An operator of machining cells moves loaded workpiece pallets between machines and racks by robot, unattended. It needs a pneumatic tool-changer coupling: one half stays on the robot's wrist, the other on the pallet.

The operator pays for its own repairs, so worn parts must be replaceable, and any pallet half must fit any robot half without adjustment. A dropped pallet is the worst failure. Chips and coolant mist reach the joint, and nobody wipes it between changes. This is a premium product, since a stopped cell costs more than a coupling.

The wrist plate has four tapped M8 holes on 142 × 44 mm and two 6 mm dowel holes, 142 mm apart and 7.5 mm above the pattern's centre. The pallet has two tapped M8 holes in its end, 71 mm apart and 19.5 mm above its underside, and two tapped M10 holes in its underside, 130 mm apart and 12 mm from that end.

The maker is a precision machining shop. It will pay for no casting or forging dies, and assembles by hand.

| Need | Target or limit |
|---|---|
| Payload, at rest | 300 kg on a level pallet 400 mm long |
| Air lost | stays locked with that payload |
| Air supply | 6 bar; must release at 5 bar |
| Signals, 24 V | locked and open; empty must not read as locked |
| Robot's arrival error | 0.5 mm in any direction |
| Repeat position at the joint's centre, unloaded | 0.05 mm |
| Robot half, with air fittings | 175 mm long, 90 mm high |
| Wrist plate to pallet end | 100 mm |
| Room under the pallet | 60 mm inward, 13 mm deep |
| Mass, both halves | 3.5 kg |
| Life | 1 million changes |
| Volume | 500 sets a year |

**Design reasoning**

**What a 300 kg pallet does to the joint**

The pallet hangs level, with its centre 200 mm beyond its end. With 27.5 mm of adapter between pallet and joint, the moment at the joint is 2,943 N × 0.2275 m = 670 N m. The joint tips about its lower contact pads, 36.5 mm below the centre, so the central pin is pulled with 670 / 0.0365 = 18.4 kN. For this, two heels reach 12 mm below the housing and two below the adapter. Within the housing's 62 mm the pads would bear 24.5 mm below the centre, and the pull would be 27.3 kN. This load sizes the lock, and it must hold without air.

**Choosing the lock**

Height is scarce, length is not: the wrist pattern already asks for about 159 mm. I therefore lay everything out along the length.

| Choice | Taken | Alternative | Why it loses |
|---|---|---|---|
| Locking element | two opposed slides with flat wedge noses | eight 12 mm balls round the pin | 2.3 kN a ball gives about 5,400 MPa on a conical flank, which dents hardened steel. A nose sees about 1,120 MPa |
| Piston | rounded rectangle, 121 × 42 mm, 4,890 mm² | round | 90 mm less 15.5 mm of fittings and two 10 mm walls leaves 54 mm: 1.15 kN at 5 bar, below the 1.45 kN of the springs |
| Wedge | 8° | 20° | at friction 0.05 the load sends 18.4 × (0.364 − 0.123) × 0.36 = 1.6 kN back to the piston; the springs give 0.9 kN |
| Location | short taper and two diamond pins | taper and two round pins | round pins add two fits along the length, where the taper already centres |

**Why it holds without air**

Eight springs push the piston toward the joint, and two cam rollers on it drive the slides inward. The wedge resists being pushed out by friction at the nose and in the slide's bore. I estimate that the bore bears 1.45 times the nose's load, so the lock holds itself once 2.45 μ exceeds tan 8° = 0.141, that is from μ = 0.06. At 0.05 only about 0.12 kN reaches the piston.

A flatter wedge would hold better but take up less. The piston's 3.5 mm of spare stroke moves the pin 3.5 × tan 22° × tan 8° = 0.20 mm. At 5° that is 0.12 mm, while give under boost and tolerances need an estimated 0.13 mm.

**Two cam angles in 5.2 mm of stroke**

The nose must withdraw 3.2 mm to clear the pin's head. A plain 22° cam gives 5.2 × 0.404 = 2.1 mm, so a 45° section follows the first 2.2 mm of stroke. The slide then opens 3.46 mm, after the slot's play.

The 22° section makes the force. Taking the springs at 850 N less 30 N of drag, at μ = 0.10, the pull is 820 / 0.50 / 0.39 = 4.2 kN. Air behind the piston raises it to about 18 kN, once the give of the parts has let the springs relax by 0.2 kN.

**The piston's forces**

- Each spring has a rate of 73,000 × 2.1⁴ / (8 × 14.4³ × 4.5) = 13.2 N/mm. Eight give 0.90 kN locked and 1.45 kN open.
- Air gives 2.93 kN at 6 bar and 2.45 kN at 5 bar, so 1.0 kN is spare at the end of opening.
- At the start 1.55 kN is left to free the wedges. After boost they need an estimated 0.93 kN at μ = 0.10.
- Under boost, at μ = 0.10, each roller takes up to 1.9 kN along the stroke and 3.8 kN sideways, 4.2 kN together. The 8 mm cam pin sees 4,200 × 22.6 / 8 / 50.3 = 236 MPa.
- The two side thrusts balance within the piston. Its forks bend at a nominal 3,800 × 13.2 / 322 = 156 MPa, with an estimated 410 MPa in the root radii, against a yield of about 650 MPa.

**Seating, and keeping the seats clean**

The pallet half seats on hardened steel only: a taper ring and four pads stand 0.5 mm proud of the housing. The taper centres within 0.02 mm. The diamond pins, 104 mm apart, take the roll. They have 0.08 mm of radial play, so that any two halves fit. Seat positions can use up 0.02 mm of it, the clamping pin's spigot 0.016 mm and pressing in the bushes 0.006 mm. Ring, bushes, clamping pin and index pins are each ground true to their seats within 0.005 mm, which adds 0.02 mm. That makes 0.062 mm; a play of 0.01 mm could jam. The 0.018 mm left is more than the taper's 0.015 mm, so the taper carries the pallet's weight. The price is roll: 0.08 / 52 × 100 = 0.15 mm either way, 100 mm from the centre.

Purge air at 2 bar leaves through six 1 mm jets in the ring and one in each pad. Sloping flanks on the housing guide the pallet half's horns.

**Made without dies**

In steel, the adapter's upright alone would weigh 159 × 62 × 27.5 mm × 7.85 = 2.1 kg before its holes. The housing, cover and adapter are therefore aluminium, with hardened steel seats and pins at the joint. At 500 a year all are cut from plate and bar.

| Pieces | Material | Process | What it asks of the shape |
|---|---|---|---|
| Body, cover, adapter | aluminium 7075-T6 | milled, hard anodised | inside corners with cutter radii; masked seats |
| Bore cap | aluminium 7075-T6 | turned, anodised | M5 thread for a puller |
| Piston | alloy steel 42CrMo4, tempered | milled, blackened | no hardening, so no distortion of the forks |
| Slides | stainless steel 420 | turned, milled, hardened, ground | a cam slot open at the rear |
| Taper ring, pads, bushes, rollers, posts, clamping pin, index pins, washer | stainless steel 420 | turned, some milled, drilled or tapped, hardened, ground | grinding reliefs at the posts' and clamping pin's shoulders |
| Springs | stainless spring steel 301 | coiled, ground, shot-peened | flat ends |

Bought: cam pins, dowels, O-rings, screws, magnets, elbows and switches.

**Bolting to wrist and pallet**

The body's corner posts meet the wrist plate, so the M8 screws clamp the body and not the cover. With the pallet levering about the body's lower edge, the upper two take 2,943 × 287.5 / 53 / 2 = 8.0 kN each. The adapter is an L, to reach both of the pallet's screw patterns. Its two M8 screws alone would see 2,943 × 200 / 19.5 / 2 = 15 kN each, half the proof load of class 10.9.

**Air and signals**

Three M5 elbows for 6 mm tube stand on top: opening, purge and boost. Two programmable magnetic switches lie in T-slots and read magnets on the piston. Their leads leave rearward through notches in the cover, so the wrist plate must leave them room there.

**Assembly and repair**

1. Plug the drillings and fit the ring, pads, bushes and dowels.
2. Build rollers, cam pins, magnets and seal onto the piston, enter it and hold it back.
3. Push both greased slides in from the far end, bring the piston home and press in the cap.
4. Fit the springs, cover seal and cover, with its guide posts.
5. Add the elbows and switches, and put the mounting screws in from the front.
6. Build the adapter with its pins.

For repair, the cover comes off with ten screws and the cap with a puller. Ring, pads, bushes and index pins sit in a weak retaining compound, about 10 N/mm², which breaks cold, as heat would soften the 7075.

- Ring and pads come out on M3 screws, for which the mouths of their jets are tapped. The ring needs an estimated 806 mm² × 10 N/mm² + 3.3 kN for its press fit = 11.4 kN, or 1.9 kN on each of six screws. A pad needs 264 × 10 = 2.6 kN on one. The short threads bear an estimated 3.7 kN.
- An inner puller hooks behind a step in each bush, which needs an estimated 256 × 10 N + 2.1 kN = 4.7 kN.
- The index pins are pushed out from behind, through 6 mm holes in the adapter. Each needs an estimated 283 × 10 N + 3.8 kN = 6.6 kN.

New pads cure on a surface plate, level with the ring.

**Check against the brief**

- Payload 300 kg: strength to be tested. The pin's neck root sees an estimated 430 to 605 MPa. The faces do not stay shut: springs hold them to 4.2 kN × 36.5 mm = 153 N m (about 69 kg), boost to about 660 N m (about 295 kg). Beyond that the upper pads lift by the give of the lock, so each lift loads the neck afresh, and a cracked neck drops the pallet. This comes of the slim height, as the heels use all but 0.5 mm of what the brief allows, and it is not solved yet. On springs alone the upper pads will still lift, and the neck must be proved over a million lifts. Its fatigue safety must be worked out first. If that falls short, the neck must grow thicker or the operator must grant more height, which is still to be asked.
- Locked without air: to be tested; self-holding from μ = 0.06.
- Release at 5 bar: to be tested. If the wedges dry out and stick after boost, above about μ = 0.125, they may not release. They must stay greased, so a greasing interval has to be set: coolant can reach the noses, and the model has no grease nipple.
- Signals: to be tested. The locked window ends only 0.3 mm short of the empty piston's stop. The switch's hysteresis and drift must be shown to stay within that, or the spare stroke must grow.
- Arrival error 0.5 mm: to be tested. The index pins catch 1.1 mm sideways and the slides 1.1 mm short of home. But the open slides clear the pin's head by only 0.26 mm, so along the length its rounded end must push a slide aside, for which the cam slot leaves 0.42 mm. The taper must then push the robot into line.
- Repeat position 0.05 mm: to be tested.
- Any half with any other: to be tested. The index pins' play of 0.08 mm covers the 0.062 mm by which seats and pieces can be off, but lets the pallet roll by 0.15 mm at 100 mm from the centre.
- Robot half: met, 159 mm long and 89.5 mm high.
- Wrist plate to pallet end: met, 87.5 mm.
- Hole patterns: met as drawn. Wrist: 142 × 44 mm, dowels 142 mm apart and 7.5 mm above the centre. Pallet: M8 71 mm apart and 19.5 mm up, M10 130 mm apart and 12 mm in.
- Under the pallet: met, 54 × 11.5 mm. The adapter's heels hang 23.5 mm below the pallet's underside, but outside its end, so racks and machines must leave them room there. The brief doesn't promise it; the operator must still be asked.
- Mass: not shown yet, 3.2 kg as estimated against 3.5 kg; both halves must be weighed.
- One million changes: to be tested. The springs work up to 860 MPa, with an estimated safety of 1.2, or 1.1 where boost is used.
- Clean seats: purged; to be tested in coolant.
- Replaceable parts: to be tested. Slides, piston, springs and seals come out, and the ring, pads, bushes and index pins can be pulled or pushed out cold, by the forces estimated above. The pallet must come off to change the clamping pin or the index pins. The adapter's seating face and the body's slide bore are aluminium without inserts, so wear there costs a new adapter or body.
- 500 a year without dies: met. Cost: not costed.

design.py (build123d, millimetres) builds the pieces and their assembly, and ends with product, the parts list, where each made piece names the folder of its shop programs. Its other words: bodies: what moves as one, the first standing still; joins: how the copies of a body hold; joints: a tree, each at 0 in the pose drawn; after: joints that move first; stops: copies that meet at the end of a range; followers: pushed along until they touch; springs: their two ends; cables: drawn only; order: each copy with the way it comes from, and how far; show: about six seconds of the product at work; stands: false if it is held, hung or bolted down; mounted: what a wall, door or bench holds; comes_out: pulls right out; hosted: borne by the machine named in part_of; pushed: stays until it is moved on; part_of: the larger machine; yearly: how many are made in a year; spec: the ratings, loads, sizes and flows of such a product; aside: pushed off its place meanwhile; drives: what moves each axis; tools: tool points with their payload; tolerances: datums, sizes and fits that matter, by piece. Part 1 of 2:

FILE: design.py
"""Pneumatic pallet coupling for a robot wrist, mated with its L-shaped pallet adapter.

Eight springs push a piston toward the coupling face. Its two cam rollers drive two slides into the groove of the adapter's
clamping pin, so the coupling stays locked without air. Air in front of the piston opens it; air behind it boosts the grip.
x runs along the pin toward the robot, from the coupling plane. The pieces' z is counted from the pin's axis.
"""

from math import cos, radians, sin, sqrt, tan

from build123d import *


SIDES = (-1, 1)
QUARTERS = [(s, t) for s in SIDES for t in SIDES]
LEAD = 0.5  # lead-in chamfer of seats and spigots
EDGE = 0.3  # lead-in chamfer of small holes
DRILL_POINT = 140
PITCH = {3: 0.5, 5: 0.8, 6: 1, 12: 1.75}

# Body
LENGTH, HEIGHT, DEPTH = 159, 62, 60
END, TOP = LENGTH / 2, HEIGHT / 2
CORNER_R = 9.5
HEEL, HEEL_W, HEEL_X = 12, 20, 50  # heels under body and adapter carry the lower pads this much farther below the pin, which eases its pull
FACE_X, FACE_CHAMFER, FACE_CORNER_R = 0.5, 0.6, 1.5  # the steel inlays stand proud of the face
FLANK_Y, FLANK_ANGLE, FLANK_PLAY = 63, 25, 0.1  # the flanks guide the adapter in, and back up its index pins
FLANK_SLOPE = tan(radians(FLANK_ANGLE))
FLANK_END_X = (END - FLANK_Y) / FLANK_SLOPE

# Robot face: four M8 screws and two dowels, set off the middle so that the module fits one way only
MOUNT_Y, MOUNT_Z, MOUNT_SEAT_X = 71, 22, 39
M8_HOLE, M8_SINK = 8.5, 13.5
DOWEL_D, DOWEL_L, DOWEL_Z = 6, 20, 7.5
DOWEL_DEPTH, DOWEL_PLAY, DOWEL_SLOT = 8, 0.03, 7  # seat in the body; the cover has a hole for the near one and a slot for the far one

# Cover, let in between the body's four corner posts
COVER_X, COVER_T, COVER_GAP = 55, 4.9, 0.1
NOTCH_Y, NOTCH_Z = 65, 17
NOTCH_R = 3
COVER_SCREW_Y, COVER_SCREW_Z, END_SCREW_Z = (13, 50), 26.7, -7.5
COVER_SCREW_L, M3_HOLE, M3_SINK = 12, 3.4, 6.9
COVER_TAP, COVER_DRILL = 8.5, 10.5

# Top face: three M5 ports with elbows, two plugged spare purge ports, two T-slots for 5 mm cylinder switches
PURGE_PORT_X = 9
PORT_X, PORT_Y = 25.5, 26  # boost on the near side, opening air on the far side
SPARE_X, SPARE_Y = 10.5, 43.5
PORT_TAP, PORT_DRILL, SPARE_TAP, SPARE_DRILL = 5.3, 9.3, 6.5, 9
SLOT_Y, SLOT_W, SLOT_STARTS = 37, 5.2, {-1: 13, 1: 19}
SLOT_DEPTH, SLOT_LIP, SLOT_INSIDE = 5, 1.5, 6.5
SWITCH_L, SWITCH_SCREW, SWITCH_PLAY = 24, 10, 0.15
SWITCH_ENDS = {-1: 47.5, 1: 50.5}  # the near one reports locked, the far one open

# Clamping pin, size 40
PIN_D, PIN_L, TAPER_ANGLE, TAPER_L = 40, 35, 7, 5  # the tapers of pin and ring are ground to a gauge, within 0.004 of their diameter at the coupling plane
NECK_D, NECK_START, NECK_END, NECK_R = 24, 17, 22.6, 3  # a wide root, as the noses load it at two spots
HEAD_D, HEAD_R, WEDGE_ANGLE = 36, 8, 8  # a self-locking wedge, ground to a gauge, within 0.01 of its place from the shoulder
SPIGOT_D, SPIGOT_L, SPIGOT_PLAY = 25, 5, 0.01
PIN_RECESS_D, PIN_RECESS_L = 18, 7
RELIEF_W, RELIEF, ROOT_R = 1.5, 0.3, 0.5  # grinding reliefs, and the roots of hardened shoulders and loaded pockets
TAPER_SLOPE, WEDGE_SLOPE = tan(radians(TAPER_ANGLE)), tan(radians(WEDGE_ANGLE))

# Coupling face. The ring lies on the floor of its seat, so it shuts its purge gallery and backs the wall in front of the slides.
SOCKET_D, SOCKET_X, SOCKET_LEAD = 38, 35.3, 1
RING_D, RING_L, TAPER_PLAY = 57, 5, 0.015  # pressing the ring in takes up half of the taper's play
GALLERY_D, GALLERY_W, GALLERY_DEPTH, JET_D, JETS = 47, 3, 2, 1, 6
PAD_Y, PAD_Z, PAD_D, PAD_T, PAD_HOLLOW_D, PAD_HOLLOW = 49, 20.5, 16, 4, 12, 0.8
LOW_PAD_Z = PAD_Z + HEEL
PULL_TAP, PULL_DRILL = 1.8, 2.2  # the jets' mouths in ring and pads are M3, for a puller
BUSH_Y, BUSH_D, BUSH_BORE, BUSH_X, BUSH_L = 52, 12, 8, 0.2, 6.8
BUSH_GRIP_D, BUSH_GRIP = 9.6, 1.5  # a step behind the bore, for an inner puller
# Fits in the 7075 are light, against stress corrosion; a weak retaining compound, about 10 N/mm2, holds them, keeps the coolant out and breaks cold.
RING_PRESS, BUSH_PRESS, CAP_PRESS, POST_PRESS, PAD_PLAY = 0.05, 0.02, 0.04, 0.03, 0.03  # over their seats; the pads are under
DOWEL_GRIP = 0.02  # holes that hold dowels are reamed this much under

# Air channels
CROSS_X, CROSS_Z, CROSS_END_Y = 9, 13.5, 18.5  # purge drillings from the flanks to behind the gallery
CROSS_SPOT_D, CROSS_SPOT_Y, CROSS_TAP = 7, 64.5, 8.5
FEED_D, FEED_Z = 2, 15.3  # from these to the gallery and the pads
CHANNEL_D, OPEN_Z, OPEN_DRILL = 3, 14.5, 18.5
INLET_Y, INLET_Z, INLET_W, INLET_DEPTH = 28, 13.5, 10, 1.2  # lets the opening air under a piston that stands on its stop
BOOST_D, BOOST_Z, BOOST_MOUTH = 3.8, 24, 2.5  # a groove in the cover leads it on, so the chamber's wall is unbroken

# Slides, in one bore that enters from the far end. Bore, cam slots, rollers and wedges are packed with MoS2 grease.
BORE_D, BORE_X, BORE_END_Y, SLIDE_PLAY = 22, 20.5, -62.5, 0.06  # the anodising takes half of this play
BORE_DRILL_D, BORE_DRILL_Y, VENT_Y = 21.5, -63, -61
EASE, EASE_LAND, EASE_ANGLE = 0.5, 0.1, 20  # the bore is this much wider at the socket and the windows, with a ramp on each side for the O-rings
CAP_D, CAP_Y, CAP_T = 24, 62, 4.5
NOSE_Y, NOSE_X, NOSE_ROOT_Y, NOSE_BACK_Y, TAIL_Y = 14.8, 16.5, 22, 20.5, 56.5
NOSE_LEAD, NOSE_LEAD_ANGLE, NOSE_ROOT_R = 1, 40, 2.8  # with its lead-in the wedge catches a pin that is 1.1 short of home
WEDGE_PRELOAD = 0.04  # the nose stands this far into the pin's wedge; the slide's play and the give of the parts take it up
SLIDE_SEALS_Y = (27.2, 52.3)
CORD, GROOVE_W, GLAND = 1.5, 2, 1.2  # O-ring grooves
EASE_L = EASE / tan(radians(EASE_ANGLE))

# Cam: a force section, a fast section and a wide mouth, counted from the locked place.
# The spare stroke takes up the give under boost, the tolerances and wear, so any pin fits any module.
CAM_X, CAM_Y, CAM_PIN_D, CAM_PIN_L, CAM_PLAY, CAM_END_ROOM = 23.3, 41, 8, 36, 0.15, 0.3
ROLLER_D, ROLLER_L, ROLLER_PLAY = 10, 22.2, 0.04
STROKE, SPARE_STROKE = 5.2, 3.5
FORCE_ANGLE, FAST_ANGLE, FAST_FROM = 22, 45, 2.2
LOCK_WALL, UNLOCK_WALL = (6.4, 1, 5.2), (4.9, 5.2, 0.5)  # the stroke at which each wall's fast section ends, and its two radii
FORCE_SLOPE, FAST_SLOPE = tan(radians(FORCE_ANGLE)), tan(radians(FAST_ANGLE))

# Piston and its chamber. The piston alone carries the cams' side thrust: under boost its forks spread 0.2, and touch nothing.
CHAMBER_L, CHAMBER_H, CHAMBER_R, CHAMBER_X = 121, 42, 11.5, 36.8
LOBE_Y, LOBE_R, LOBE_FLOOR_X, LOBE_GAP, WEB_GAP = 18.2, 7.2, 33, 2.1, 0.2
WINDOW_W, WINDOW_H, WINDOW_R, WINDOW_X = 15, 41.5, 5.2, 13.5
PISTON_PLAY, PISTON_ROOT_R = 0.1, 3
PISTON_FRONT, RIM_X, PISTON_REAR = LOBE_FLOOR_X + SPARE_STROKE, CHAMBER_X + SPARE_STROKE + WEB_GAP, COVER_X - STROKE
FORK_W, FORK_GAP, FORK_X, FORK_R, FORK_ROOT_R = 12, 22.6, 17.5, 2, 4
RECESS_L, RECESS_W, RECESS_DEPTH = 28, 2 * LOBE_R, INLET_DEPTH  # in the lobes' floors, for the forks' roots when the piston stands on its stop
PISTON_CORD, PISTON_GLAND, PISTON_GROOVE_W, PISTON_GROOVE_X = 2, 1.65, 2.7, 42.5
SEAL_OFFSET, BULGE, BULGE_R = 2.2, 4.6, 5  # the cover's seal passes outside the boost channel
SPRING_Y, SPRING_Z, SPRING_POCKET_D = (30.5, 49.5), 9, 17
# The springs have ground ends, and are shot-peened and preset. They work between 535 and 860 MPa, a safety of 1.2 for millions of strokes.
SPRING_D, SPRING_WIRE, SPRING_COILS, SPRING_FREE = 16.5, 2.1, 4.5, 29  # about 112 N each when locked and 181 N when open
SPRING_FROM, SPRING_TO = 38, 58.5
POST_D, POST_PLAY, POST_TIP_X, POST_SEAL_X, POST_SPIGOT_D, POST_SPIGOT_L = 7, 0.09, 34, 44, 5, 4.7
MAGNET_D, MAGNET_T, MAGNET_X, MAGNET_Y = 6, 3, 31.5, 40  # on top of the upper forks, standing clear of the steel
MAGNET_POCKET_D, MAGNET_POCKET = 6.1, 0.8

# Adapter
UPRIGHT_T, HORN_L, ADAPTER_R, HORN_ROOT_R = 27.5, 14.5, 10, 1
FOOT_T, FOOT_TIP_X, FOOT_TIP_Y, FOOT_CORNER_X, FOOT_HOLLOW_R, FOOT_CHAMFER = 11.5, -81.5, 45, -47.5, 70, 4
TIE_Y, TIE_SEAT_X = 35.5, -12
FOOT_SCREW_X, FOOT_SCREW_Y = -39.5, 65
M10_HOLE, M10_SINK, M10_SINK_DEPTH = 10.5, 18.5, 5.6
PIN_SINK_D = 20  # takes an M12 head
PIN_SINK_DEPTH, M12_HOLE, SPIGOT_SEAT = 14.5, 13, 5.3
INDEX_D, INDEX_SEAT, INDEX_SUNK, INDEX_L, INDEX_PLAY = 10, 10, 1, 6.5, 0.16  # two diamond pins in the bushes clock the pallet
# This is their least play. It lets any halves fit, with ring, bushes, clamping pin and index pins each ground true to their seats within 0.005.
INDEX_PUSH_D = 6  # holes to push them out from behind
INDEX_TIP, INDEX_TIP_ANGLE, DIAMOND_W, DIAMOND_H = 1.5, 20, 6.4, 12.4
WASHER_D, WASHER_BORE, WASHER_T = 19.6, 13, 2

# Elbows, leads and plugs
ELBOW_RISE, ELBOW_REACH, ELBOW_THREAD, ELBOW_BORE, HOSE_D = 10.3, 16, 4, 2.5, 6
LEAD_D, GRIP_L, PLUG_YAW = 2, 20, -9
PLUGS = {-1: (90, -44.5, -26), 1: (93, SLOT_Y, -15.5)}

MOUNTS = [(s * MOUNT_Y, t * MOUNT_Z) for s, t in QUARTERS]
DOWELS = [(s * MOUNT_Y, DOWEL_Z) for s in SIDES]
COVER_SCREWS = [(s * y, t * COVER_SCREW_Z) for s in SIDES for y in COVER_SCREW_Y for t in SIDES] + [(s * MOUNT_Y, END_SCREW_Z) for s in SIDES]
SPRINGS = [(s * y, t * SPRING_Z) for s in SIDES for y in SPRING_Y for t in SIDES]
POSTS = [(s * sum(SPRING_Y) / 2, 0) for s in SIDES]
PADS = [(s * PAD_Y, z) for s in SIDES for z in (-LOW_PAD_Z, PAD_Z)]
FEEDS = [(s * y, z) for s in SIDES for y, z in ((PAD_Y, FEED_Z), (SPARE_Y + 1, -LOW_PAD_Z))]
GALLERY_FEEDS = [(s * sqrt(GALLERY_D ** 2 / 4 - CROSS_Z ** 2), t * CROSS_Z) for s, t in QUARTERS]
EASED = [(y - w / 2 - EASE_LAND, y + w / 2 + EASE_LAND) for y, w in ((-CAM_Y, WINDOW_W), (0, SOCKET_D), (CAM_Y, WINDOW_W))]
RECESSES = [(s * CAM_Y, t * (CHAMBER_H - RECESS_W) / 2) for s, t in QUARTERS]
MAGNETS = [(MAGNET_X, s * MAGNET_Y) for s in SIDES]
BUSHES = [(s * BUSH_Y, 0) for s in SIDES]
TIES = [(s * TIE_Y, 0) for s in SIDES]
JET_PLACES = [(GALLERY_D / 2 * sin(radians(360 / JETS * k)), GALLERY_D / 2 * cos(radians(360 / JETS * k))) for k in range(JETS)]
PORTS = [(PORT_X, -PORT_Y), (PURGE_PORT_X, 0), (PORT_X, PORT_Y)]
SPARE_PORTS = [(SPARE_X, s * SPARE_Y) for s in SIDES]
FOOT_SCREWS = [(FOOT_SCREW_X, s * FOOT_SCREW_Y) for s in SIDES]


# Outlines, as corners (u, v, radius)

def rectangle(length, height, radius, u=0, v=0):
    return [(u + s * length / 2, v + t * height / 2, radius) for s, t in ((1, -1), (1, 1), (-1, 1), (-1, -1))]


def chamber_outline(grow=0):
    return rectangle(CHAMBER_L + 2 * grow, CHAMBER_H + 2 * grow, CHAMBER_R + grow)


def lobe_outline(side, play=0, gap=0, inner_r=LOBE_R):
    inner, outer, z, outer_r = LOBE_Y + gap, CHAMBER_L / 2 - play, CHAMBER_H / 2 - play, CHAMBER_R - play
    return [(side * outer, -z, outer_r), (side * outer, z, outer_r), (side * inner, z, inner_r), (side * inner, -z, inner_r)]


def piston_lobe_outline(side):
    return lobe_outline(side, PISTON_PLAY, LOBE_GAP, CHAMBER_R)


def body_outline():
    half = [(FACE_X, FLANK_Y + FACE_X * FLANK_SLOPE, FACE_CORNER_R), (FLANK_END_X, END, 0), (DEPTH, END, 0)]
    return [(x, -y, r) for x, y, r in half] + half[::-1]


def heel_outline(side):
    """A heel under the body or the adapter, run on 8 mm into it."""
    return rectangle(HEEL_W, HEEL + 8, 2, side * PAD_Y, 4 - TOP - HEEL / 2)


def post_outline(s, t):
    """One of the body's corner posts, run on past the outside."""
    return [(s * y, t * z, NOTCH_R) for y, z in ((NOTCH_Y, NOTCH_Z), (END + NOTCH_R, NOTCH_Z), (END + NOTCH_R, TOP + NOTCH_R), (NOTCH_Y, TOP + NOTCH_R))]


def fork_outline(s, t):
    return rectangle(FORK_W, (CAM_PIN_L - FORK_GAP) / 2, FORK_R, s * CAM_Y, t * (CAM_PIN_L + FORK_GAP) / 4)


def cover_outline():
    y, z = NOTCH_Y - COVER_GAP, NOTCH_Z - COVER_GAP
    quarter = [(END, z, 0), (y, z, NOTCH_R + COVER_GAP), (y, TOP, 0)]
    half = quarter + [(-u, v, r) for u, v, r in quarter[::-1]]
    return half + [(-u, -v, r) for u, v, r in half]


def cover_seal_outline(grow=0):
    """The middle line of the cover's seal, or a line beside it."""
    corners, slant = chamber_outline(SEAL_OFFSET + grow), radians(50)
    z, shift = corners[1][1], grow * tan(slant / 2)
    crest = BULGE_R * tan(slant / 2) + 0.1
    foot = crest + BULGE / tan(slant)
    half = [(foot + shift, z, BULGE_R - grow), (crest + shift, z + BULGE, BULGE_R + grow)]
    bulge = [(-PORT_Y + u, v, r) for u, v, r in half] + [(-PORT_Y - u, v, r) for u, v, r in half[::-1]]
    return corners[:2] + bulge + corners[2:]


def slide_travel(stroke, fast_to=STROKE):
    """How far a slide stands out from its locked place at this stroke of the piston."""
    fast = min(max(stroke, FAST_FROM), fast_to) - FAST_FROM
    return (stroke - fast) * FORCE_SLOPE + fast * FAST_SLOPE


def cam_wall(offset, fast_to, first_r, second_r):
    """A wall of the cam slot, this far beside the roller's way: from the slot's end to its mouth."""
    out, end = [], -SPARE_STROKE - (ROLLER_D / 2 + CAM_END_ROOM) * cos(radians(FORCE_ANGLE))
    for stroke, before, after, radius in ((end, FORCE_ANGLE, FORCE_ANGLE, ROLLER_D / 2),
                                          (FAST_FROM, FORCE_ANGLE, FAST_ANGLE, first_r), (fast_to, FAST_ANGLE, FORCE_ANGLE, second_r),
                                          (BORE_D, FORCE_ANGLE, FORCE_ANGLE, 0)):
        lean, reach = radians(before + after) / 2, offset / cos(radians(before - after) / 2)
        out.append((CAM_X - BORE_X + stroke + reach * sin(lean), CAM_Y - slide_travel(stroke, fast_to) + reach * cos(lean), radius))
    return out


def cam_slot_outline():
    """In the slide: in along the unlocking wall, round the end, and out along the locking wall."""
    return cam_wall(ROLLER_D / 2 + CAM_PLAY, *UNLOCK_WALL)[::-1] + cam_wall(-ROLLER_D / 2, *LOCK_WALL)


def wedge_x(radius):
    """Where the wedge face of the pin's groove lies at this radius."""
    return NECK_END + (radius - NECK_D / 2) * WEDGE_SLOPE


def nose_wedge_x(y):
    """Where the slide's wedge lies, counted from its axis."""
    return wedge_x(y) + WEDGE_PRELOAD - BORE_X


def nose_outline():
    """The slide seen from above, from its front side round the nose to its rear side."""
    r, lead_y = BORE_D / 2, NOSE_Y + NOSE_LEAD
    return [(-r, NOSE_BACK_Y, 0), (NOSE_X - BORE_X, NOSE_Y, 0), (nose_wedge_x(lead_y) - NOSE_LEAD * tan(radians(NOSE_LEAD_ANGLE)), NOSE_Y, 0),
            (nose_wedge_x(lead_y), lead_y, 0), (nose_wedge_x(NOSE_ROOT_Y), NOSE_ROOT_Y, NOSE_ROOT_R), (r, NOSE_ROOT_Y, 0)]


def diamond_outline():
    return [(DIAMOND_W / 2, 0, 0), (0, DIAMOND_H / 2, 0), (-DIAMOND_W / 2, 0, 0), (0, -DIAMOND_H / 2, 0)]


def slot_section(y, play=0):
    """A T-slot of the top face seen along x, or with play the switch that fits it."""
    inside, mouth, lip = SLOT_INSIDE / 2 - play, SLOT_W / 2 - play, TOP - SLOT_LIP
    half = [(inside, TOP - SLOT_DEPTH + play), (inside, lip), (mouth, lip), (mouth, TOP - 4 * play)]
    return [(y + u, v) for u, v in half] + [(y - u, v) for u, v in half[::-1]]


def outline(corners, plane=Plane.XY):
    """The face inside these corners, each rounded with its radius."""
    if sum(a[0] * b[1] - a[1] * b[0] for a, b in zip(corners, corners[1:] + corners[:1])) < 0:
        corners = corners[::-1]
    with BuildSketch(plane) as sketch:
        with BuildLine():
            Polyline([c[:2] for c in corners], close=True)
        make_face()
        for u, v, *radius in corners:
            if radius and radius[0]:
                fillet(sketch.vertices().sort_by_distance((u, v, 0))[0], radius[0])
    return sketch.sketch


def across(x):
    """The plane at x, square to the pin, in which u is y and v is z."""
    return Plane.YZ.offset(x)


def turned(profile):
    """The solid that a profile of (radius, z) sweeps about z."""
    with BuildPart() as part:
        revolve(outline(profile, Plane.XZ), Axis.Z)
    return part.part


def point_length(d):
    return d / 2 / tan(radians(DRILL_POINT / 2))


def hole(*steps, lead=0, point=False):
    """A stepped hole down from z = 0: (diameter, depth) for each step, a lead-in at its mouth, and a flat or drilled bottom."""
    profile, z = [(0, 0), (steps[0][0] / 2 + lead, 0)][:2 if lead else 1], -lead
    for d, depth in steps:
        profile += [(d / 2, z), (d / 2, -depth)]
        z = -depth
    return turned(profile + [(0, z - point * point_length(steps[-1][0]))])


def tapped(d, thread, drilled):
    return hole((d, thread), (d - PITCH[d], drilled), point=True)


def cut(tool, mouths, out):
    """Cuts the hole at each of these places, with its mouth looking out that way."""
    with Locations([Plane(mouth, z_dir=out) for mouth in mouths]):
        add(tool, mode=Mode.SUBTRACT)


def roots(part, x):
    """The edges round whatever stands on the part's faces at x."""
    floors = part.faces().filter_by(Axis.X).filter_by_position(Axis.X, x, x)
    return [edge for floor in floors for wire in floor.inner_wires() for edge in wire.edges()]


def on_x(x, places):
    return [(x, y, z) for y, z in places]


def on_z(z, places):
    return [(x, y, z) for x, y in places]


FRONT, REAR, UP, DOWN = (-1, 0, 0), (1, 0, 0), (0, 0, 1), (0, 0, -1)


# Made pieces

def make_body():
    with BuildPart() as body:
        # Block with flanks and rounded long corners
        extrude(outline(body_outline()), TOP, both=True)
        extrude(outline(rectangle(LENGTH, HEIGHT, CORNER_R), across(0)), DEPTH, dir=REAR, mode=Mode.INTERSECT)
        for t in SIDES:
            edge = [(0, t * TOP), (0, t * (TOP - FACE_CHAMFER - FACE_X)), (FACE_X + FACE_CHAMFER, t * TOP)]
            extrude(outline(edge, Plane.XZ), END, both=True, mode=Mode.SUBTRACT)
        for s in SIDES:
            extrude(outline(heel_outline(s), across(FACE_X)), HEEL_X - FACE_X, dir=REAR)

        # Cover seat between four corner posts
        with BuildSketch(across(COVER_X)):
            Rectangle(LENGTH, HEIGHT)
            add([outline(post_outline(s, t)) for s, t in QUARTERS], mode=Mode.SUBTRACT)
        extrude(amount=DEPTH - COVER_X, mode=Mode.SUBTRACT)

        # Piston chamber, its two deeper lobes, and the windows in which the forks straddle the slides
        extrude(outline(chamber_outline(), across(CHAMBER_X)), COVER_X - CHAMBER_X, dir=REAR, mode=Mode.SUBTRACT)
        for s in SIDES:
            extrude(outline(lobe_outline(s), across(LOBE_FLOOR_X)), CHAMBER_X - LOBE_FLOOR_X, dir=REAR, mode=Mode.SUBTRACT)
            extrude(outline(rectangle(WINDOW_W, WINDOW_H, WINDOW_R, s * CAM_Y), across(WINDOW_X)), LOBE_FLOOR_X - WINDOW_X, dir=REAR, mode=Mode.SUBTRACT)
        with BuildSketch(across(LOBE_FLOOR_X)):
            with Locations(RECESSES):
                SlotOverall(RECESS_L, RECESS_W)
        extrude(amount=-RECESS_DEPTH, mode=Mode.SUBTRACT)
        mouth = body.faces().filter_by(Axis.X).filter_by_position(Axis.X, COVER_X, COVER_X)[0]
        chamfer(mouth.inner_wires()[0].edges(), LEAD, LEAD / tan(radians(30)), reference=mouth)
        with BuildSketch(across(COVER_X)):
            add(outline(cover_seal_outline(GROOVE_W / 2)))
            add(outline(cover_seal_outline(-GROOVE_W / 2)), mode=Mode.SUBTRACT)
        extrude(amount=-GLAND, mode=Mode.SUBTRACT)

        # Pin socket and the seats of ring, pads and bushes
        cut(hole((RING_D, RING_L - FACE_X), lead=EDGE), [(FACE_X, 0, 0)], FRONT)
        r, depth = SOCKET_D / 2, SOCKET_X - RING_L
        cut(turned([(0, 0), (r + SOCKET_LEAD, 0), (r, -SOCKET_LEAD), (r, -depth, HEAD_R), (0, -depth)]), [(RING_L, 0, 0)], FRONT)
        cut(hole((PAD_D, PAD_T - FACE_X), lead=EDGE), on_x(FACE_X, PADS), FRONT)
        cut(hole((BUSH_D, BUSH_X + BUSH_L - FACE_X), lead=EDGE), on_x(FACE_X, BUSHES), FRONT)

        # Slide bore, with the cap's seat at the far end and a vent at the blind one, eased wherever it is cut open
        cut(hole((CAP_D, END - CAP_Y)), [(BORE_X, END, 0)], (0, 1, 0))
        cut(hole((BORE_D, CAP_Y - BORE_END_Y), (BORE_DRILL_D, CAP_Y - BORE_DRILL_Y), lead=LEAD, point=True), [(BORE_X, CAP_Y, 0)], (0, 1, 0))
        cut(hole((CHANNEL_D, TOP - BORE_D / 2 + 1)), [(BORE_X, VENT_Y, -TOP)], DOWN)
        r = BORE_D / 2
        for a, b in EASED:
            cut(turned([(0, a - 2 * EASE_L), (r - EASE, a - 2 * EASE_L), (r + EASE, a), (r + EASE, b), (r - EASE, b + 2 * EASE_L), (0, b + 2 * EASE_L)]),
                [(BORE_X, 0, 0)], (0, 1, 0))

        # Screws and dowels
        cut(hole((M8_SINK, MOUNT_SEAT_X), (M8_HOLE, DEPTH)), on_x(0, MOUNTS), FRONT)
        cut(hole((DOWEL_D - DOWEL_GRIP, DOWEL_DEPTH), (DOWEL_D - 0.2, DOWEL_DEPTH + 1), lead=EDGE, point=True), on_x(COVER_X, DOWELS), REAR)
        cut(tapped(3, COVER_TAP, COVER_DRILL), on_x(COVER_X, COVER_SCREWS), REAR)

        # Switch slots
        for s in SIDES:
            for width, top in ((SLOT_W, TOP), (SLOT_INSIDE, TOP - SLOT_LIP)):
                with BuildSketch(Plane.XY.offset(TOP - SLOT_DEPTH)):
                    SlotCenterPoint((DEPTH, s * SLOT_Y), (SLOT_STARTS[s] + SLOT_W / 2, s * SLOT_Y), width)
                extrude(amount=top - TOP + SLOT_DEPTH, mode=Mode.SUBTRACT)

        # Ports; opening air goes to the front of the piston, boost air behind it
        cut(tapped(5, PORT_TAP, PORT_DRILL), on_z(TOP, PORTS), UP)
        cut(tapped(5, SPARE_TAP, SPARE_DRILL), on_z(TOP, SPARE_PORTS), UP)
        cut(hole((CHANNEL_D, OPEN_DRILL), point=True), [(PORT_X, PORT_Y, TOP)], UP)
        cut(hole((CHANNEL_D, LOBE_FLOOR_X - PORT_X)), [(LOBE_FLOOR_X, PORT_Y, OPEN_Z)], REAR)
        with BuildSketch(across(LOBE_FLOOR_X)):
            SlotCenterPoint(((INLET_Y + CAM_Y) / 2, INLET_Z), (INLET_Y, INLET_Z), INLET_W)
        extrude(amount=-INLET_DEPTH, mode=Mode.SUBTRACT)
        cut(hole((BOOST_D, COVER_X - PORT_X - 1), point=True), [(COVER_X, -PORT_Y, BOOST_Z)], REAR)

        # Purge air goes from its port to the ring's gallery, and from there to the pads
        cut(hole((CHANNEL_D, PURGE_PORT_X - RING_L)), [(RING_L, 0, GALLERY_D / 2)], FRONT)
        for s in SIDES:
            cut(hole((CROSS_SPOT_D, END - CROSS_SPOT_Y)), [(CROSS_X, s * END, t * CROSS_Z) for t in SIDES], (0, s, 0))
            cut(tapped(6, CROSS_TAP, CROSS_SPOT_Y - CROSS_END_Y), [(CROSS_X, s * CROSS_SPOT_Y, t * CROSS_Z) for t in SIDES], (0, s, 0))
        cut(hole((FEED_D, CROSS_X - RING_L)), on_x(RING_L, GALLERY_FEEDS), FRONT)
        cut(hole((FEED_D, SPARE_X - PAD_T)), on_x(PAD_T, FEEDS), FRONT)
        cut(hole((CHANNEL_D, TOP - CROSS_Z), point=True), on_z(TOP, SPARE_PORTS), UP)
        # Plugged drillings from below lead it down to the pads in the heels
        cut(tapped(5, SPARE_TAP, SPARE_DRILL), on_z(-TOP - HEEL, SPARE_PORTS), DOWN)
        cut(hole((CHANNEL_D, TOP + HEEL - CROSS_Z), point=True), on_z(-TOP - HEEL, SPARE_PORTS), DOWN)
    return body.part


def make_cover():
    with BuildPart() as cover:
        extrude(outline(cover_outline(), across(0)), COVER_T, dir=REAR)
        for s in SIDES:
            extrude(outline(slot_section(s * SLOT_Y), across(0)), COVER_T, dir=REAR, mode=Mode.SUBTRACT)
        cut(hole((SPRING_POCKET_D, SPRING_TO - COVER_X)), on_x(0, SPRINGS), FRONT)
        cut(hole((POST_SPIGOT_D, COVER_T), lead=EDGE), on_x(0, POSTS), FRONT)
        with BuildSketch(across(0)):
            SlotCenterPoint((-PORT_Y, (BOOST_Z + SPRING_Z) / 2), (-PORT_Y, BOOST_Z), CHANNEL_D)
        extrude(amount=BOOST_MOUTH, mode=Mode.SUBTRACT)
        cut(hole((DOWEL_D + DOWEL_PLAY, COVER_T), lead=EDGE), on_x(0, DOWELS[:1]), FRONT)
        with BuildSketch(across(0)):
            with Locations(DOWELS[1]):
                SlotOverall(DOWEL_SLOT, DOWEL_D + DOWEL_PLAY)
        extrude(amount=COVER_T, mode=Mode.SUBTRACT)
        chamfer(cover.edges(Select.LAST).group_by(Axis.X)[0], EDGE)
        cut(hole((M3_HOLE, COVER_T), lead=(M3_SINK - M3_HOLE) / 2), on_x(COVER_T, COVER_SCREWS), REAR)
    return cover.part


def make_piston():
    with BuildPart() as piston:
        # Lobes and forks with round roots, on a web that is then cut to the rim
        extrude(outline(chamber_outline(2 * PISTON_ROOT_R), across(RIM_X)), PISTON_REAR - RIM_X, dir=REAR)
        for s in SIDES:
            extrude(outline(piston_lobe_outline(s), across(PISTON_FRONT)), RIM_X - PISTON_FRONT, dir=REAR)
        fillet(roots(piston, RIM_X), PISTON_ROOT_R)
        for s in SIDES:  # the forks' roots run out over the rim
            extrude(outline(rectangle(FORK_W + FORK_ROOT_R, CHAMBER_H + FORK_ROOT_R, 0, s * CAM_Y), across(PISTON_FRONT)), RIM_X - PISTON_FRONT, dir=REAR)
        for s, t in QUARTERS:
            extrude(outline(fork_outline(s, t), across(FORK_X)), PISTON_FRONT - FORK_X, dir=REAR)
        fillet(roots(piston, PISTON_FRONT), FORK_ROOT_R)
        extrude(outline(chamber_outline(-PISTON_PLAY), across(FORK_X)), PISTON_REAR - FORK_X, dir=REAR, mode=Mode.INTERSECT)
        chamfer(piston.edges().group_by(Axis.X)[-1], LEAD)
        with BuildSketch(across(PISTON_GROOVE_X)):
            add(outline(chamber_outline()))
            add(outline(chamber_outline(-PISTON_GLAND)), mode=Mode.SUBTRACT)
        extrude(amount=PISTON_GROOVE_W, mode=Mode.SUBTRACT)
        r, depth = SPRING_POCKET_D / 2, PISTON_REAR - SPRING_FROM
        cut(turned([(0, 0), (r, 0), (r, -depth, ROOT_R), (0, -depth)]), on_x(PISTON_REAR, SPRINGS), REAR)
        cut(hole((POST_D, PISTON_REAR - PISTON_FRONT), lead=LEAD), on_x(PISTON_REAR, POSTS), REAR)
        cut(hole((CAM_PIN_D - DOWEL_GRIP, CAM_PIN_L), lead=EDGE), [(CAM_X, s * CAM_Y, CAM_PIN_L / 2) for s in SIDES], UP)
        cut(hole((MAGNET_POCKET_D, FORK_ROOT_R + MAGNET_POCKET)), on_z(CAM_PIN_L / 2 + FORK_ROOT_R, MAGNETS), UP)
    return piston.part


def make_cam_roller():
    with BuildPart() as roller:
        with BuildSketch():
            Circle(ROLLER_D / 2)
            Circle((CAM_PIN_D + ROLLER_PLAY) / 2, mode=Mode.SUBTRACT)
        extrude(amount=ROLLER_L)
        chamfer(roller.edges().filter_by(GeomType.CIRCLE).group_by(SortBy.RADIUS)[-1], EDGE)
        cut(hole((CAM_PIN_D + ROLLER_PLAY, ROLLER_L), lead=EDGE), [(0, 0, 0)], DOWN)
    return roller.part


def make_slide():
    r = (BORE_D - SLIDE_PLAY) / 2
    with BuildPart() as slide:
        with BuildSketch():
            add(outline([(0, NOSE_Y), (r, NOSE_Y), (r, TAIL_Y - LEAD), (r - LEAD, TAIL_Y), (0, TAIL_Y)]))
            with Locations([(BORE_D / 2, y) for y in SLIDE_SEALS_Y]):
                Rectangle(2 * GLAND, GROOVE_W, mode=Mode.SUBTRACT)
        revolve(axis=Axis.Y)
        extrude(outline(nose_outline() + [(BORE_D / 2, 0, 0), (-BORE_D / 2, 0, 0)]), BORE_D, both=True, mode=Mode.SUBTRACT)
        extrude(outline(cam_slot_outline()), BORE_D, both=True, mode=Mode.SUBTRACT)
    return slide.part


def make_guide_post():
    r, spigot, length, seal = (POST_D - POST_PLAY) / 2, (POST_SPIGOT_D + POST_PRESS) / 2, COVER_X - POST_TIP_X, COVER_X - POST_SEAL_X
    with BuildPart() as post:
        with BuildSketch(Plane.XZ):
            add(outline([(0, -length), (r - LEAD, -length), (r, LEAD - length), (r, 0), (spigot, 0),
                         (spigot, POST_SPIGOT_L - EDGE), (spigot - EDGE, POST_SPIGOT_L), (0, POST_SPIGOT_L)]))
            with Locations((POST_D / 2, -seal)):
                Rectangle(2 * GLAND, GROOVE_W, mode=Mode.SUBTRACT)
            with Locations((spigot, 0)):
                Rectangle(2 * RELIEF, RELIEF_W, align=(Align.CENTER, Align.MIN), mode=Mode.SUBTRACT)
        revolve(axis=Axis.Z)
    return post.part


def taper_r(z, play=0):
    return PIN_D / 2 + play - z * TAPER_SLOPE


def make_taper_ring():
    r, inner, outer, floor = (RING_D + RING_PRESS) / 2, (GALLERY_D - GALLERY_W) / 2, (GALLERY_D + GALLERY_W) / 2, RING_L - GALLERY_DEPTH
    with BuildPart() as ring:
        with BuildSketch(Plane.XZ):
            add(outline([(taper_r(0, TAPER_PLAY) + LEAD, 0), (r - EDGE, 0), (r, EDGE), (r, RING_L - EDGE), (r - EDGE, RING_L),
                         (outer, RING_L), (outer, floor, ROOT_R), (inner, floor, ROOT_R), (inner, RING_L),
                         (taper_r(RING_L, TAPER_PLAY), RING_L), (taper_r(LEAD, TAPER_PLAY), LEAD)]))
        revolve(axis=Axis.Z)
        with Locations(JET_PLACES):
            Hole(JET_D / 2)
        cut(tapped(3, PULL_TAP, PULL_DRILL), on_z(0, JET_PLACES), DOWN)
    return ring.part


def make_pad():
    with BuildPart() as pad:
        Cylinder((PAD_D - PAD_PLAY) / 2, PAD_T, align=(Align.CENTER, Align.CENTER, Align.MIN))
        chamfer(pad.edges().filter_by(GeomType.CIRCLE), EDGE)
        with Locations((0, 0, PAD_T)):
            CounterBoreHole(JET_D / 2, PAD_HOLLOW_D / 2, PAD_HOLLOW)
        cut(tapped(3, PULL_TAP, PULL_DRILL), [(0, 0, 0)], DOWN)
    return pad.part


def make_dowel_bush():
    with BuildPart() as bush:
        with BuildSketch():
            Circle((BUSH_D + BUSH_PRESS) / 2)
            Circle(BUSH_BORE / 2, mode=Mode.SUBTRACT)
        extrude(amount=BUSH_L)
        chamfer(bush.edges().filter_by(GeomType.CIRCLE).group_by(SortBy.RADIUS)[-1], EDGE)
        cut(hole((BUSH_BORE, BUSH_L), lead=LEAD), [(0, 0, 0)], DOWN)
        cut(hole((BUSH_GRIP_D, BUSH_GRIP)), [(0, 0, BUSH_L)], UP)
    return bush.part


def make_index_pin():
    """Its two lands lie along y and take the roll; it is free along x, where the taper centres."""
    shank, head = (INDEX_D + BUSH_PRESS) / 2, (BUSH_BORE - INDEX_PLAY) / 2
    tip = head - INDEX_TIP * tan(radians(INDEX_TIP_ANGLE))
    with BuildPart() as pin:
        add(turned([(0, -INDEX_SEAT), (shank - LEAD, -INDEX_SEAT), (shank, LEAD - INDEX_SEAT), (shank, -INDEX_SUNK), (head, -INDEX_SUNK, ROOT_R),
                    (head, INDEX_L - INDEX_TIP), (tip, INDEX_L), (0, INDEX_L)]))
        with BuildSketch():
            Circle(DIAMOND_H)
            add(outline(diamond_outline()), mode=Mode.SUBTRACT)
        extrude(amount=INDEX_L, mode=Mode.SUBTRACT)
    return pin.part


def make_bore_cap():
    with BuildPart() as cap:
        Cylinder((CAP_D + CAP_PRESS) / 2, CAP_T, align=(Align.CENTER, Align.CENTER, Align.MIN))
        chamfer(cap.edges().filter_by(GeomType.CIRCLE), LEAD)
        Hole(5 / 2)  # M5 for a puller; the far slide breathes through it
    return cap.part


def make_spring():
    with BuildPart() as spring:
        with BuildSketch():
            Circle(SPRING_D / 2)
            Circle(SPRING_D / 2 - SPRING_WIRE, mode=Mode.SUBTRACT)
        extrude(amount=SPRING_TO - SPRING_FROM)
        chamfer(spring.edges().filter_by(GeomType.CIRCLE).group_by(SortBy.RADIUS)[-1], EDGE)  # the ground ends clear the pockets' round corners
    return spring.part


def make_clamping_pin():
    spigot = (SPIGOT_D - SPIGOT_PLAY) / 2
    with BuildPart() as pin:
        with BuildSketch(Plane.XZ):
            add(outline([(0, -SPIGOT_L), (spigot - LEAD, -SPIGOT_L), (spigot, LEAD - SPIGOT_L), (spigot, 0), (taper_r(0), 0),
                         (taper_r(TAPER_L), TAPER_L), (NECK_D / 2, NECK_START, NECK_R), (NECK_D / 2, NECK_END, NECK_R),
                         (HEAD_D / 2, wedge_x(HEAD_D / 2)), (HEAD_D / 2, PIN_L, HEAD_R), (PIN_RECESS_D / 2, PIN_L),
                         (PIN_RECESS_D / 2, PIN_L - PIN_RECESS_L, ROOT_R), (0, PIN_L - PIN_RECESS_L)]))
            with Locations((spigot, 0)):
                Rectangle(2 * RELIEF, RELIEF_W, align=(Align.CENTER, Align.MAX), mode=Mode.SUBTRACT)
        revolve(axis=Axis.Z)
        Hole(12 / 2)  # M12 through
    return pin.part


def make_washer():
    with BuildPart() as washer:
        with BuildSketch():
            Circle(WASHER_D / 2)
            Circle(WASHER_BORE / 2, mode=Mode.SUBTRACT)
        extrude(amount=WASHER_T)
    return washer.part


def make_adapter():
    with BuildPart() as adapter:
        # The section seen from the pallet: round corners above, chamfers below
        half = [(END - FOOT_CHAMFER, -TOP, 0), (END, FOOT_CHAMFER - TOP, 0), (END, TOP, ADAPTER_R)]
        extrude(outline(half + [(-y, z, r) for y, z, r in half[::-1]], across(FOOT_TIP_X)), HORN_L - FOOT_TIP_X, dir=REAR)
        for s in SIDES:
            extrude(outline(heel_outline(s), across(-UPRIGHT_T)), UPRIGHT_T, dir=REAR)

        # Step for the pallet, and the foot's hollow corners
        extrude(outline(rectangle(LENGTH, HEIGHT, 0, 0, FOOT_T), across(FOOT_TIP_X)), -UPRIGHT_T - FOOT_TIP_X, dir=REAR, mode=Mode.SUBTRACT)
        with BuildSketch():
            with BuildLine():
                RadiusArc((FOOT_TIP_X, FOOT_TIP_Y), (FOOT_CORNER_X, END), -FOOT_HOLLOW_R)
                Polyline((FOOT_CORNER_X, END), (FOOT_TIP_X, END), (FOOT_TIP_X, FOOT_TIP_Y))
            make_face()
            mirror(about=Plane.XZ)
        extrude(amount=TOP, both=True, mode=Mode.SUBTRACT)

        # Recess between the horns
        root = FLANK_Y + FLANK_PLAY
        half = [(0, root, HORN_ROOT_R), (HORN_L, root + HORN_L * FLANK_SLOPE, 0)]
        extrude(outline(half + [(x, -y, r) for x, y, r in half[::-1]]), TOP, both=True, mode=Mode.SUBTRACT)

        # Seats of the pins, and the screws
        cut(hole((SPIGOT_D, SPIGOT_SEAT), (M12_HOLE, UPRIGHT_T), lead=LEAD), [(0, 0, 0)], REAR)
        cut(hole((INDEX_D, INDEX_SEAT), (INDEX_PUSH_D, UPRIGHT_T), lead=EDGE), on_x(0, BUSHES), REAR)
        cut(hole((PIN_SINK_D, PIN_SINK_DEPTH)), [(-UPRIGHT_T, 0, 0)], FRONT)
        cut(hole((M8_SINK, -TIE_SEAT_X), (M8_HOLE, UPRIGHT_T)), on_x(0, TIES), REAR)
        cut(hole((M10_SINK, M10_SINK_DEPTH), (M10_HOLE, FOOT_T)), on_z(-TOP, FOOT_SCREWS), DOWN)
    return adapter.part


# Bought pieces

def screw(head, d, length, key, top, socket, tip=0.6):
    """A screw with this head profile, its shank toward -z, and a hexagon socket down from the top."""
    with BuildPart() as part:
        revolve(outline([(0, -length), (d / 2 - tip, -length), (d / 2, tip - length), *head, (0, top)], Plane.XZ), Axis.Z)
        with BuildSketch(Plane.XY.offset(top)):
            RegularPolygon(key / 2, 6, major_radius=False)
        extrude(amount=-socket, mode=Mode.SUBTRACT)
    return part.part


def cap_screw(d, length, head, key):
    return screw([(d / 2, 0), (head / 2, 0), (head / 2, 0.9 * d), (head / 2 - 0.1 * d, d)], d, length, key, d, 0.55 * d)


def set_screw(d, length, key):
    return screw([(d / 2, 0)], d, length, key, 0, 0.4 * length, tip=0.12 * d)


def make_mounting_screw():
    return cap_screw(8, 30, 13, 6)


def make_tie_screw():
    return cap_screw(8, 40, 13, 6)


def make_pin_screw():
    return cap_screw(12, 30, 18, 10)


def make_foot_screw():
    return screw([(5, 0), (8.75, 0), (8.75, 0.8), (7, 3.9, 6), (3.9, 5.5)], 10, 16, 6, 5.5, 3.3)


def make_cover_screw():
    return screw([(1.5, -1.86), (3.36, 0)], 3, COVER_SCREW_L, 2, 0, 1.3, tip=0.3)


def make_port_plug():
    return set_screw(5, 5, 2.5)


def make_channel_plug():
    return set_screw(6, 6, 3)


def make_switch_screw():
    return set_screw(3, 5, 1.5)


def plain_pin(d, length, chamfered):
    with BuildPart() as pin:
        Cylinder(d / 2, length, align=(Align.CENTER, Align.CENTER, Align.MIN))
        chamfer(pin.edges().filter_by(GeomType.CIRCLE), chamfered)
    return pin.part


def make_dowel():
    return plain_pin(DOWEL_D, DOWEL_L, 0.6)


def make_cam_pin():
    return plain_pin(CAM_PIN_D + 0.01, CAM_PIN_L, 0.5)  # m6


def make_magnet():
    return plain_pin(MAGNET_D, MAGNET_T, 0.2)


def o_ring(bore):
    with BuildPart() as ring:
        Torus((bore + CORD) / 2, CORD / 2)
    return ring.part


def make_slide_seal():
    return o_ring(19.5)


def make_post_seal():
    return o_ring(4.5)


def laid_o_ring(corners, cord):
    """An O-ring as it lies in a groove that isn't round."""
    path = outline(corners, across(0)).wire()
    with BuildPart() as ring:
        with BuildSketch(Plane(path @ 0, z_dir=path % 0)):
            Circle(cord / 2)
        sweep(path=path)
    return ring.part


def make_piston_seal():
    return laid_o_ring(chamber_outline(-PISTON_GLAND / 2), PISTON_CORD)


def make_cover_seal():
    return laid_o_ring(cover_seal_outline(), CORD)


def make_elbow():
    """Push-in elbow, M5 for 6 mm tube; it stands on z = 0 with its outlet toward +x."""
    with BuildPart() as elbow:
        add(turned([(0, -ELBOW_THREAD), (2.1, -ELBOW_THREAD), (2.5, 0.4 - ELBOW_THREAD), (2.5, 0), (5.2, 0), (5.2, 1), (4.6, 1), (4.6, 4.7),
                    (5.1, 4.7), (5.1, 5.2), (3.5, 6.6), (3.5, ELBOW_RISE), (0, ELBOW_RISE)]))
        with BuildSketch(Plane.XY.offset(1)):
            RegularPolygon(4.75, 6, major_radius=False, rotation=15)
        extrude(amount=3.4)
        with Locations((0, 0, ELBOW_RISE)):
            Sphere(3.5)
        outlet = Plane((0, 0, ELBOW_RISE), z_dir=REAR)
        with Locations(outlet):
            add(turned([(0, 0), (3.5, 0), (3.5, 1.8), (4.2, 1.8), (4.2, 6), (5.2, 6), (5.2, 12.5), (4.2, 12.5), (4.2, 14), (5.1, 14), (5.1, ELBOW_REACH), (0, ELBOW_REACH)]))
        extrude(outline([(-3.6, 5.5), (0, 5.5), (6, ELBOW_RISE), (6, ELBOW_RISE + 4.9), (-3.6, ELBOW_RISE + 4.9, 0.5)], Plane.XZ), 1.6, both=True)
        cut(hole((HOSE_D, 13), (ELBOW_BORE, ELBOW_REACH + 1)), [(ELBOW_REACH, 0, ELBOW_RISE)], REAR)
        cut(hole((ELBOW_BORE - 0.1, ELBOW_THREAD + ELBOW_RISE)), [(0, 0, -ELBOW_THREAD)], DOWN)
    return elbow.part


def make_switch():
    """Magnetic cylinder switch; its lead leaves at x = 0, and the slot's floor is z = 0."""
    with BuildPart() as switch:
        section = [(y, z - TOP + SLOT_DEPTH) for y, z in slot_section(0, SWITCH_PLAY)]
        extrude(outline(section, across(0)), SWITCH_L, dir=FRONT)
        with Locations((-SWITCH_SCREW, 0, 0)):
            Hole(3 / 2)
    return switch.part


def make_plug_grip():
    with BuildPart() as grip:
        revolve(outline([(0, 0), (2.2, 0), (2.4, 0.3), (2.95, 8), (2.95, GRIP_L, 0.8), (0, GRIP_L)], Plane.XZ), Axis.Z)
        with Locations([(0, 0, z) for z in (11, 13.7, 16.4)]):
            Cylinder(3.2, 0.8)
        for z in (1.6, 3.4, 5.2):  # grooves of the strain relief
            revolve(outline(rectangle(2, 0.5, 0, 2.8 + z / 15, z), Plane.XZ), Axis.Z, mode=Mode.SUBTRACT)
    return grip.part

def make_plug_nut():
    with BuildPart() as nut:
        revolve(outline([(0, 0), (3, 0), (3.3, 0.3), (3.3, 4), (2.9, 4.4), (2.2, 4.4), (2.2, 5.2), (2.5, 5.5), (2.5, 9.7), (2.2, 10), (1.9, 10), (1.9, 6), (0, 6)], Plane.XZ), Axis.Z)
        with BuildSketch(Plane.XY.offset(6)):
            with PolarLocations(1, 3):
                Circle(0.25)
        extrude(amount=3.5)
    return nut.part


def at(x=0, y=0, z=0):
    """A place in the product, with z counted from the pin's axis."""
    return (x, y, z + TOP + HEEL)


def toward(way, x=0, y=0, z=0):
    """The place of a piece whose own z points that way."""
    return Plane(at(x, y, z), z_dir=way).location


def plug_place(side, along=0):
    return Pos(at(*PLUGS[side])) * Rot(0, 0, PLUG_YAW) * Pos(along, 0, 0) * Rot(0, 90, 0)


def lead_way(side):
    """From a switch along its slot, through the cover, and down to its plug."""
    x, y, z = PLUGS[side]
    slot_z, yaw = TOP - SLOT_DEPTH / 2, radians(PLUG_YAW)
    return [["module", at(SWITCH_ENDS[side], side * SLOT_Y, slot_z), REAR], ["module", at(DEPTH, side * SLOT_Y, slot_z), REAR],
            ["module", at(DEPTH + 12, side * SLOT_Y, slot_z - 14), (0.15, 0, -1)], ["module", at(DEPTH + 14, y + (side * SLOT_Y - y) / 2, z + 16), (0.15, 0, -1)],
            ["module", at(x, y, z), (cos(yaw), sin(yaw), 0)]]


if __name__ == "__main__":
    body, cover, piston, slide, post, ring = make_body(), make_cover(), make_piston(), make_slide(), make_guide_post(), make_taper_ring()
    pad, bush, cap, spring, roller = make_pad(), make_dowel_bush(), make_bore_cap(), make_spring(), make_cam_roller()
    adapter, pin, washer, index_pin = make_adapter(), make_clamping_pin(), make_washer(), make_index_pin()
    mounting_screw, tie_screw, pin_screw, foot_screw, cover_screw = make_mounting_screw(), make_tie_screw(), make_pin_screw(), make_foot_screw(), make_cover_screw()
    port_plug, channel_plug, switch_screw, dowel, cam_pin, magnet = make_port_plug(), make_channel_plug(), make_switch_screw(), make_dowel(), make_cam_pin(), make_magnet()
    slide_seal, post_seal, piston_seal, cover_seal = make_slide_seal(), make_post_seal(), make_piston_seal(), make_cover_seal()
    elbow, switch, plug_grip, plug_nut = make_elbow(), make_switch(), make_plug_grip(), make_plug_nut()
    washer_x = PIN_SINK_DEPTH - UPRIGHT_T
    assembly = Compound(children=[
        Location(at()) * body,  # Body-1
        Location(at(COVER_X)) * cover,  # Cover-1
        toward(REAR) * ring,  # Taper ring-1
        *[toward(REAR, 0, y, z) * pad for y, z in PADS],  # Pad
        *[toward(REAR, BUSH_X, y, z) * bush for y, z in BUSHES],  # Dowel bush
        toward((0, 1, 0), BORE_X, CAP_Y) * cap,  # Bore cap-1
        Location(at()) * piston,  # Piston-1
        *[toward(UP, CAM_X, s * CAM_Y, -CAM_PIN_L / 2) * cam_pin for s in SIDES],  # Cam pin
        *[toward(UP, CAM_X, s * CAM_Y, -ROLLER_L / 2) * roller for s in SIDES],  # Cam roller
        *[toward(UP, x, y, CAM_PIN_L / 2 - MAGNET_POCKET) * magnet for x, y in MAGNETS],  # Magnet
        Location(at(PISTON_GROOVE_X + PISTON_GROOVE_W / 2)) * piston_seal,  # Piston seal-1
        *[Location(at(BORE_X), (90 - 90 * s, 0, 0)) * slide for s in SIDES],  # Slide
        *[toward((0, 1, 0), BORE_X, s * y) * slide_seal for s in SIDES for y in SLIDE_SEALS_Y],  # Slide seal
        *[toward(REAR, SPRING_FROM, y, z) * spring for y, z in SPRINGS],  # Spring
        *[toward(REAR, COVER_X, y, z) * post for y, z in POSTS],  # Guide post
        *[toward(REAR, POST_SEAL_X, y, z) * post_seal for y, z in POSTS],  # Post seal
        Location(at(COVER_X - GLAND / 2)) * cover_seal,  # Cover seal-1
        *[toward(REAR, COVER_X + COVER_T - (M3_SINK - 6.72) / 2, y, z) * cover_screw for y, z in COVER_SCREWS],  # Cover screw
        *[toward(REAR, COVER_X - DOWEL_DEPTH, y, z) * dowel for y, z in DOWELS],  # Dowel
        *[toward(FRONT, MOUNT_SEAT_X, y, z) * mounting_screw for y, z in MOUNTS],  # Mounting screw
        *[toward(way, x, y, z) * port_plug for way, z in ((UP, TOP), (DOWN, -TOP - HEEL)) for x, y in SPARE_PORTS],  # Port plug
        *[toward((0, s, 0), CROSS_X, s * CROSS_SPOT_Y, t * CROSS_Z) * channel_plug for s, t in QUARTERS],  # Channel plug
        *[Location(at(x, y, TOP)) * elbow for x, y in PORTS],  # Elbow
        *[Location(at(SWITCH_ENDS[s], s * SLOT_Y, TOP - SLOT_DEPTH)) * switch for s in SIDES],  # Switch
        *[toward(UP, SWITCH_ENDS[s] - SWITCH_SCREW, s * SLOT_Y, TOP) * switch_screw for s in SIDES],  # Switch screw
        *[plug_place(s) * plug_grip for s in SIDES],  # Plug grip
        *[plug_place(s, GRIP_L) * plug_nut for s in SIDES],  # Plug nut
        Location(at()) * adapter,  # Adapter-1
        toward(REAR) * pin,  # Clamping pin-1
        *[Plane(at(0, y, z), x_dir=(0, 1, 0), z_dir=REAR).location * index_pin for y, z in BUSHES],  # Index pin
        toward(FRONT, washer_x) * washer,  # Washer-1
        toward(FRONT, washer_x - WASHER_T) * pin_screw,  # Pin screw-1
        *[toward(REAR, TIE_SEAT_X, y, z) * tie_screw for y, z in TIES],  # Tie screw
        *[toward(DOWN, x, y, M10_SINK_DEPTH - TOP) * foot_screw for x, y in FOOT_SCREWS],  # Foot screw
    ])


def copies(name, count, first=1):
    return [f"{name}-{n}" for n in range(first, first + count)]


def thread(d, start, end, male=False):
    return {"male": male, "d": d, "pitch": PITCH[d], "from": start, "to": end}


def put(names, way, travel):
    return {"put": names, "from": way, "travel": travel}


ALUMINIUM, STAINLESS, ALLOY_STEEL, SPRING_STEEL = "aluminium 7075-T6", "stainless steel 420", "alloy steel 42CrMo4", "stainless spring steel 301"
ANODISED = "#bdb89c anodised aluminium"
PISTON_AREA = CHAMBER_L * CHAMBER_H - 0.86 * CHAMBER_R ** 2 - 1.57 * POST_D ** 2
AIR_FORCE = round(0.6 * PISTON_AREA, -1)  # at 6 bar
PLUG = "round sensor plug M5, 3 poles, moulded onto its lead"
SLIDE_OPEN, PARTED = slide_travel(STROKE) - CAM_PLAY, PIN_L + 15
WEDGE_MIDDLE = (NOSE_Y + NOSE_LEAD + HEAD_D / 2) / 2
PAYLOAD, PALLET = 300, 400  # kg on a pallet of this length
PIN_PULL = round(9.81 * PAYLOAD * (UPRIGHT_T + PALLET / 2) / (LOW_PAD_Z + PAD_D / 4), -2)  # that pallet, levering about the lower pads
PISTON_SET = ["Piston-1", "Piston seal-1", *copies("Cam pin", 2), *copies("Magnet", 2)]
ROLLERS = copies("Cam roller", 2)
SLIDE_SETS = {-1: ["Slide-1", *copies("Slide seal", 2)], 1: ["Slide-2", *copies("Slide seal", 2, 3)]}
PISTON_HELD_BACK = {name: (3 * STROKE, 0, 0) for name in PISTON_SET + ROLLERS}
OPENED = {name: (STROKE, 0, 0) for name in PISTON_SET + ROLLERS} | {name: (0, s * SLIDE_OPEN, 0) for s in SIDES for name in SLIDE_SETS[s]}
CAM_TOUCH = (CAM_X - BORE_X - ROLLER_D / 2 * sin(radians(FORCE_ANGLE)), CAM_Y - ROLLER_D / 2 * cos(radians(FORCE_ANGLE)), 0)
CHAMBER_WALLS, PISTON_RIM = [[(PISTON_REAR - 2, s * (CHAMBER_L / 2 - play), t * (CHAMBER_H / 2 - play)) for s, t in ((1, 0), (0, 1), (-1, 0), (0, -1))]
                             for play in (0, PISTON_PLAY)]

product = {
    "name": "Pneumatic pallet coupling (robot tool changer) with pallet adapter",
    "yearly": 500,
    "pieces": {
        "Body": {"folder": "body", "material": ALUMINIUM, "finish": ANODISED},
        "Cover": {"folder": "cover", "material": ALUMINIUM, "finish": ANODISED},
        "Adapter": {"folder": "adapter", "material": ALUMINIUM, "finish": ANODISED},
        "Bore cap": {"folder": "bore_cap", "material": ALUMINIUM, "finish": ANODISED},
        "Piston": {"folder": "piston", "material": ALLOY_STEEL, "finish": "blackened steel"},  # from quenched and tempered bar
        "Slide": {"folder": "slide", "material": STAINLESS, "finish": "stainless steel"},
        "Cam roller": {"folder": "cam_roller", "material": STAINLESS, "finish": "stainless steel"},
        "Guide post": {"folder": "guide_post", "material": STAINLESS, "finish": "stainless steel"},
        "Taper ring": {"folder": "taper_ring", "material": STAINLESS, "finish": "stainless steel"},
        "Pad": {"folder": "pad", "material": STAINLESS, "finish": "stainless steel"},
        "Dowel bush": {"folder": "dowel_bush", "material": STAINLESS, "finish": "stainless steel"},
        "Clamping pin": {"folder": "clamping_pin", "material": STAINLESS, "finish": "stainless steel"},
        "Index pin": {"folder": "index_pin", "material": STAINLESS, "finish": "stainless steel"},
        "Washer": {"folder": "washer", "material": STAINLESS, "finish": "stainless steel"},
        "Spring": {"folder": "spring", "material": SPRING_STEEL, "finish": "stainless steel"},
        "Cam pin": {"bought": "hardened and ground dowel pin ISO 8734, 8 m6 x 36", "material": "bearing steel 100Cr6", "finish": "steel", "grams": 14},
        "Dowel": {"bought": "ISO2338 6x20", "finish": "steel"},
        "Magnet": {"bought": "MAGNET 6x3"},  # NdFeB N42
        "Slide seal": {"bought": "ORING 19.5x1.5", "material": "rubber NBR"},
        "Post seal": {"bought": "ORING 4.5x1.5", "material": "rubber NBR"},
        "Piston seal": {"bought": "O-ring 92 x 2, NBR 70", "material": "rubber NBR", "finish": "black rubber", "grams": 1.2},
        "Cover seal": {"bought": "O-ring 102 x 1.5, NBR 70", "material": "rubber NBR", "finish": "black rubber", "grams": 0.7},
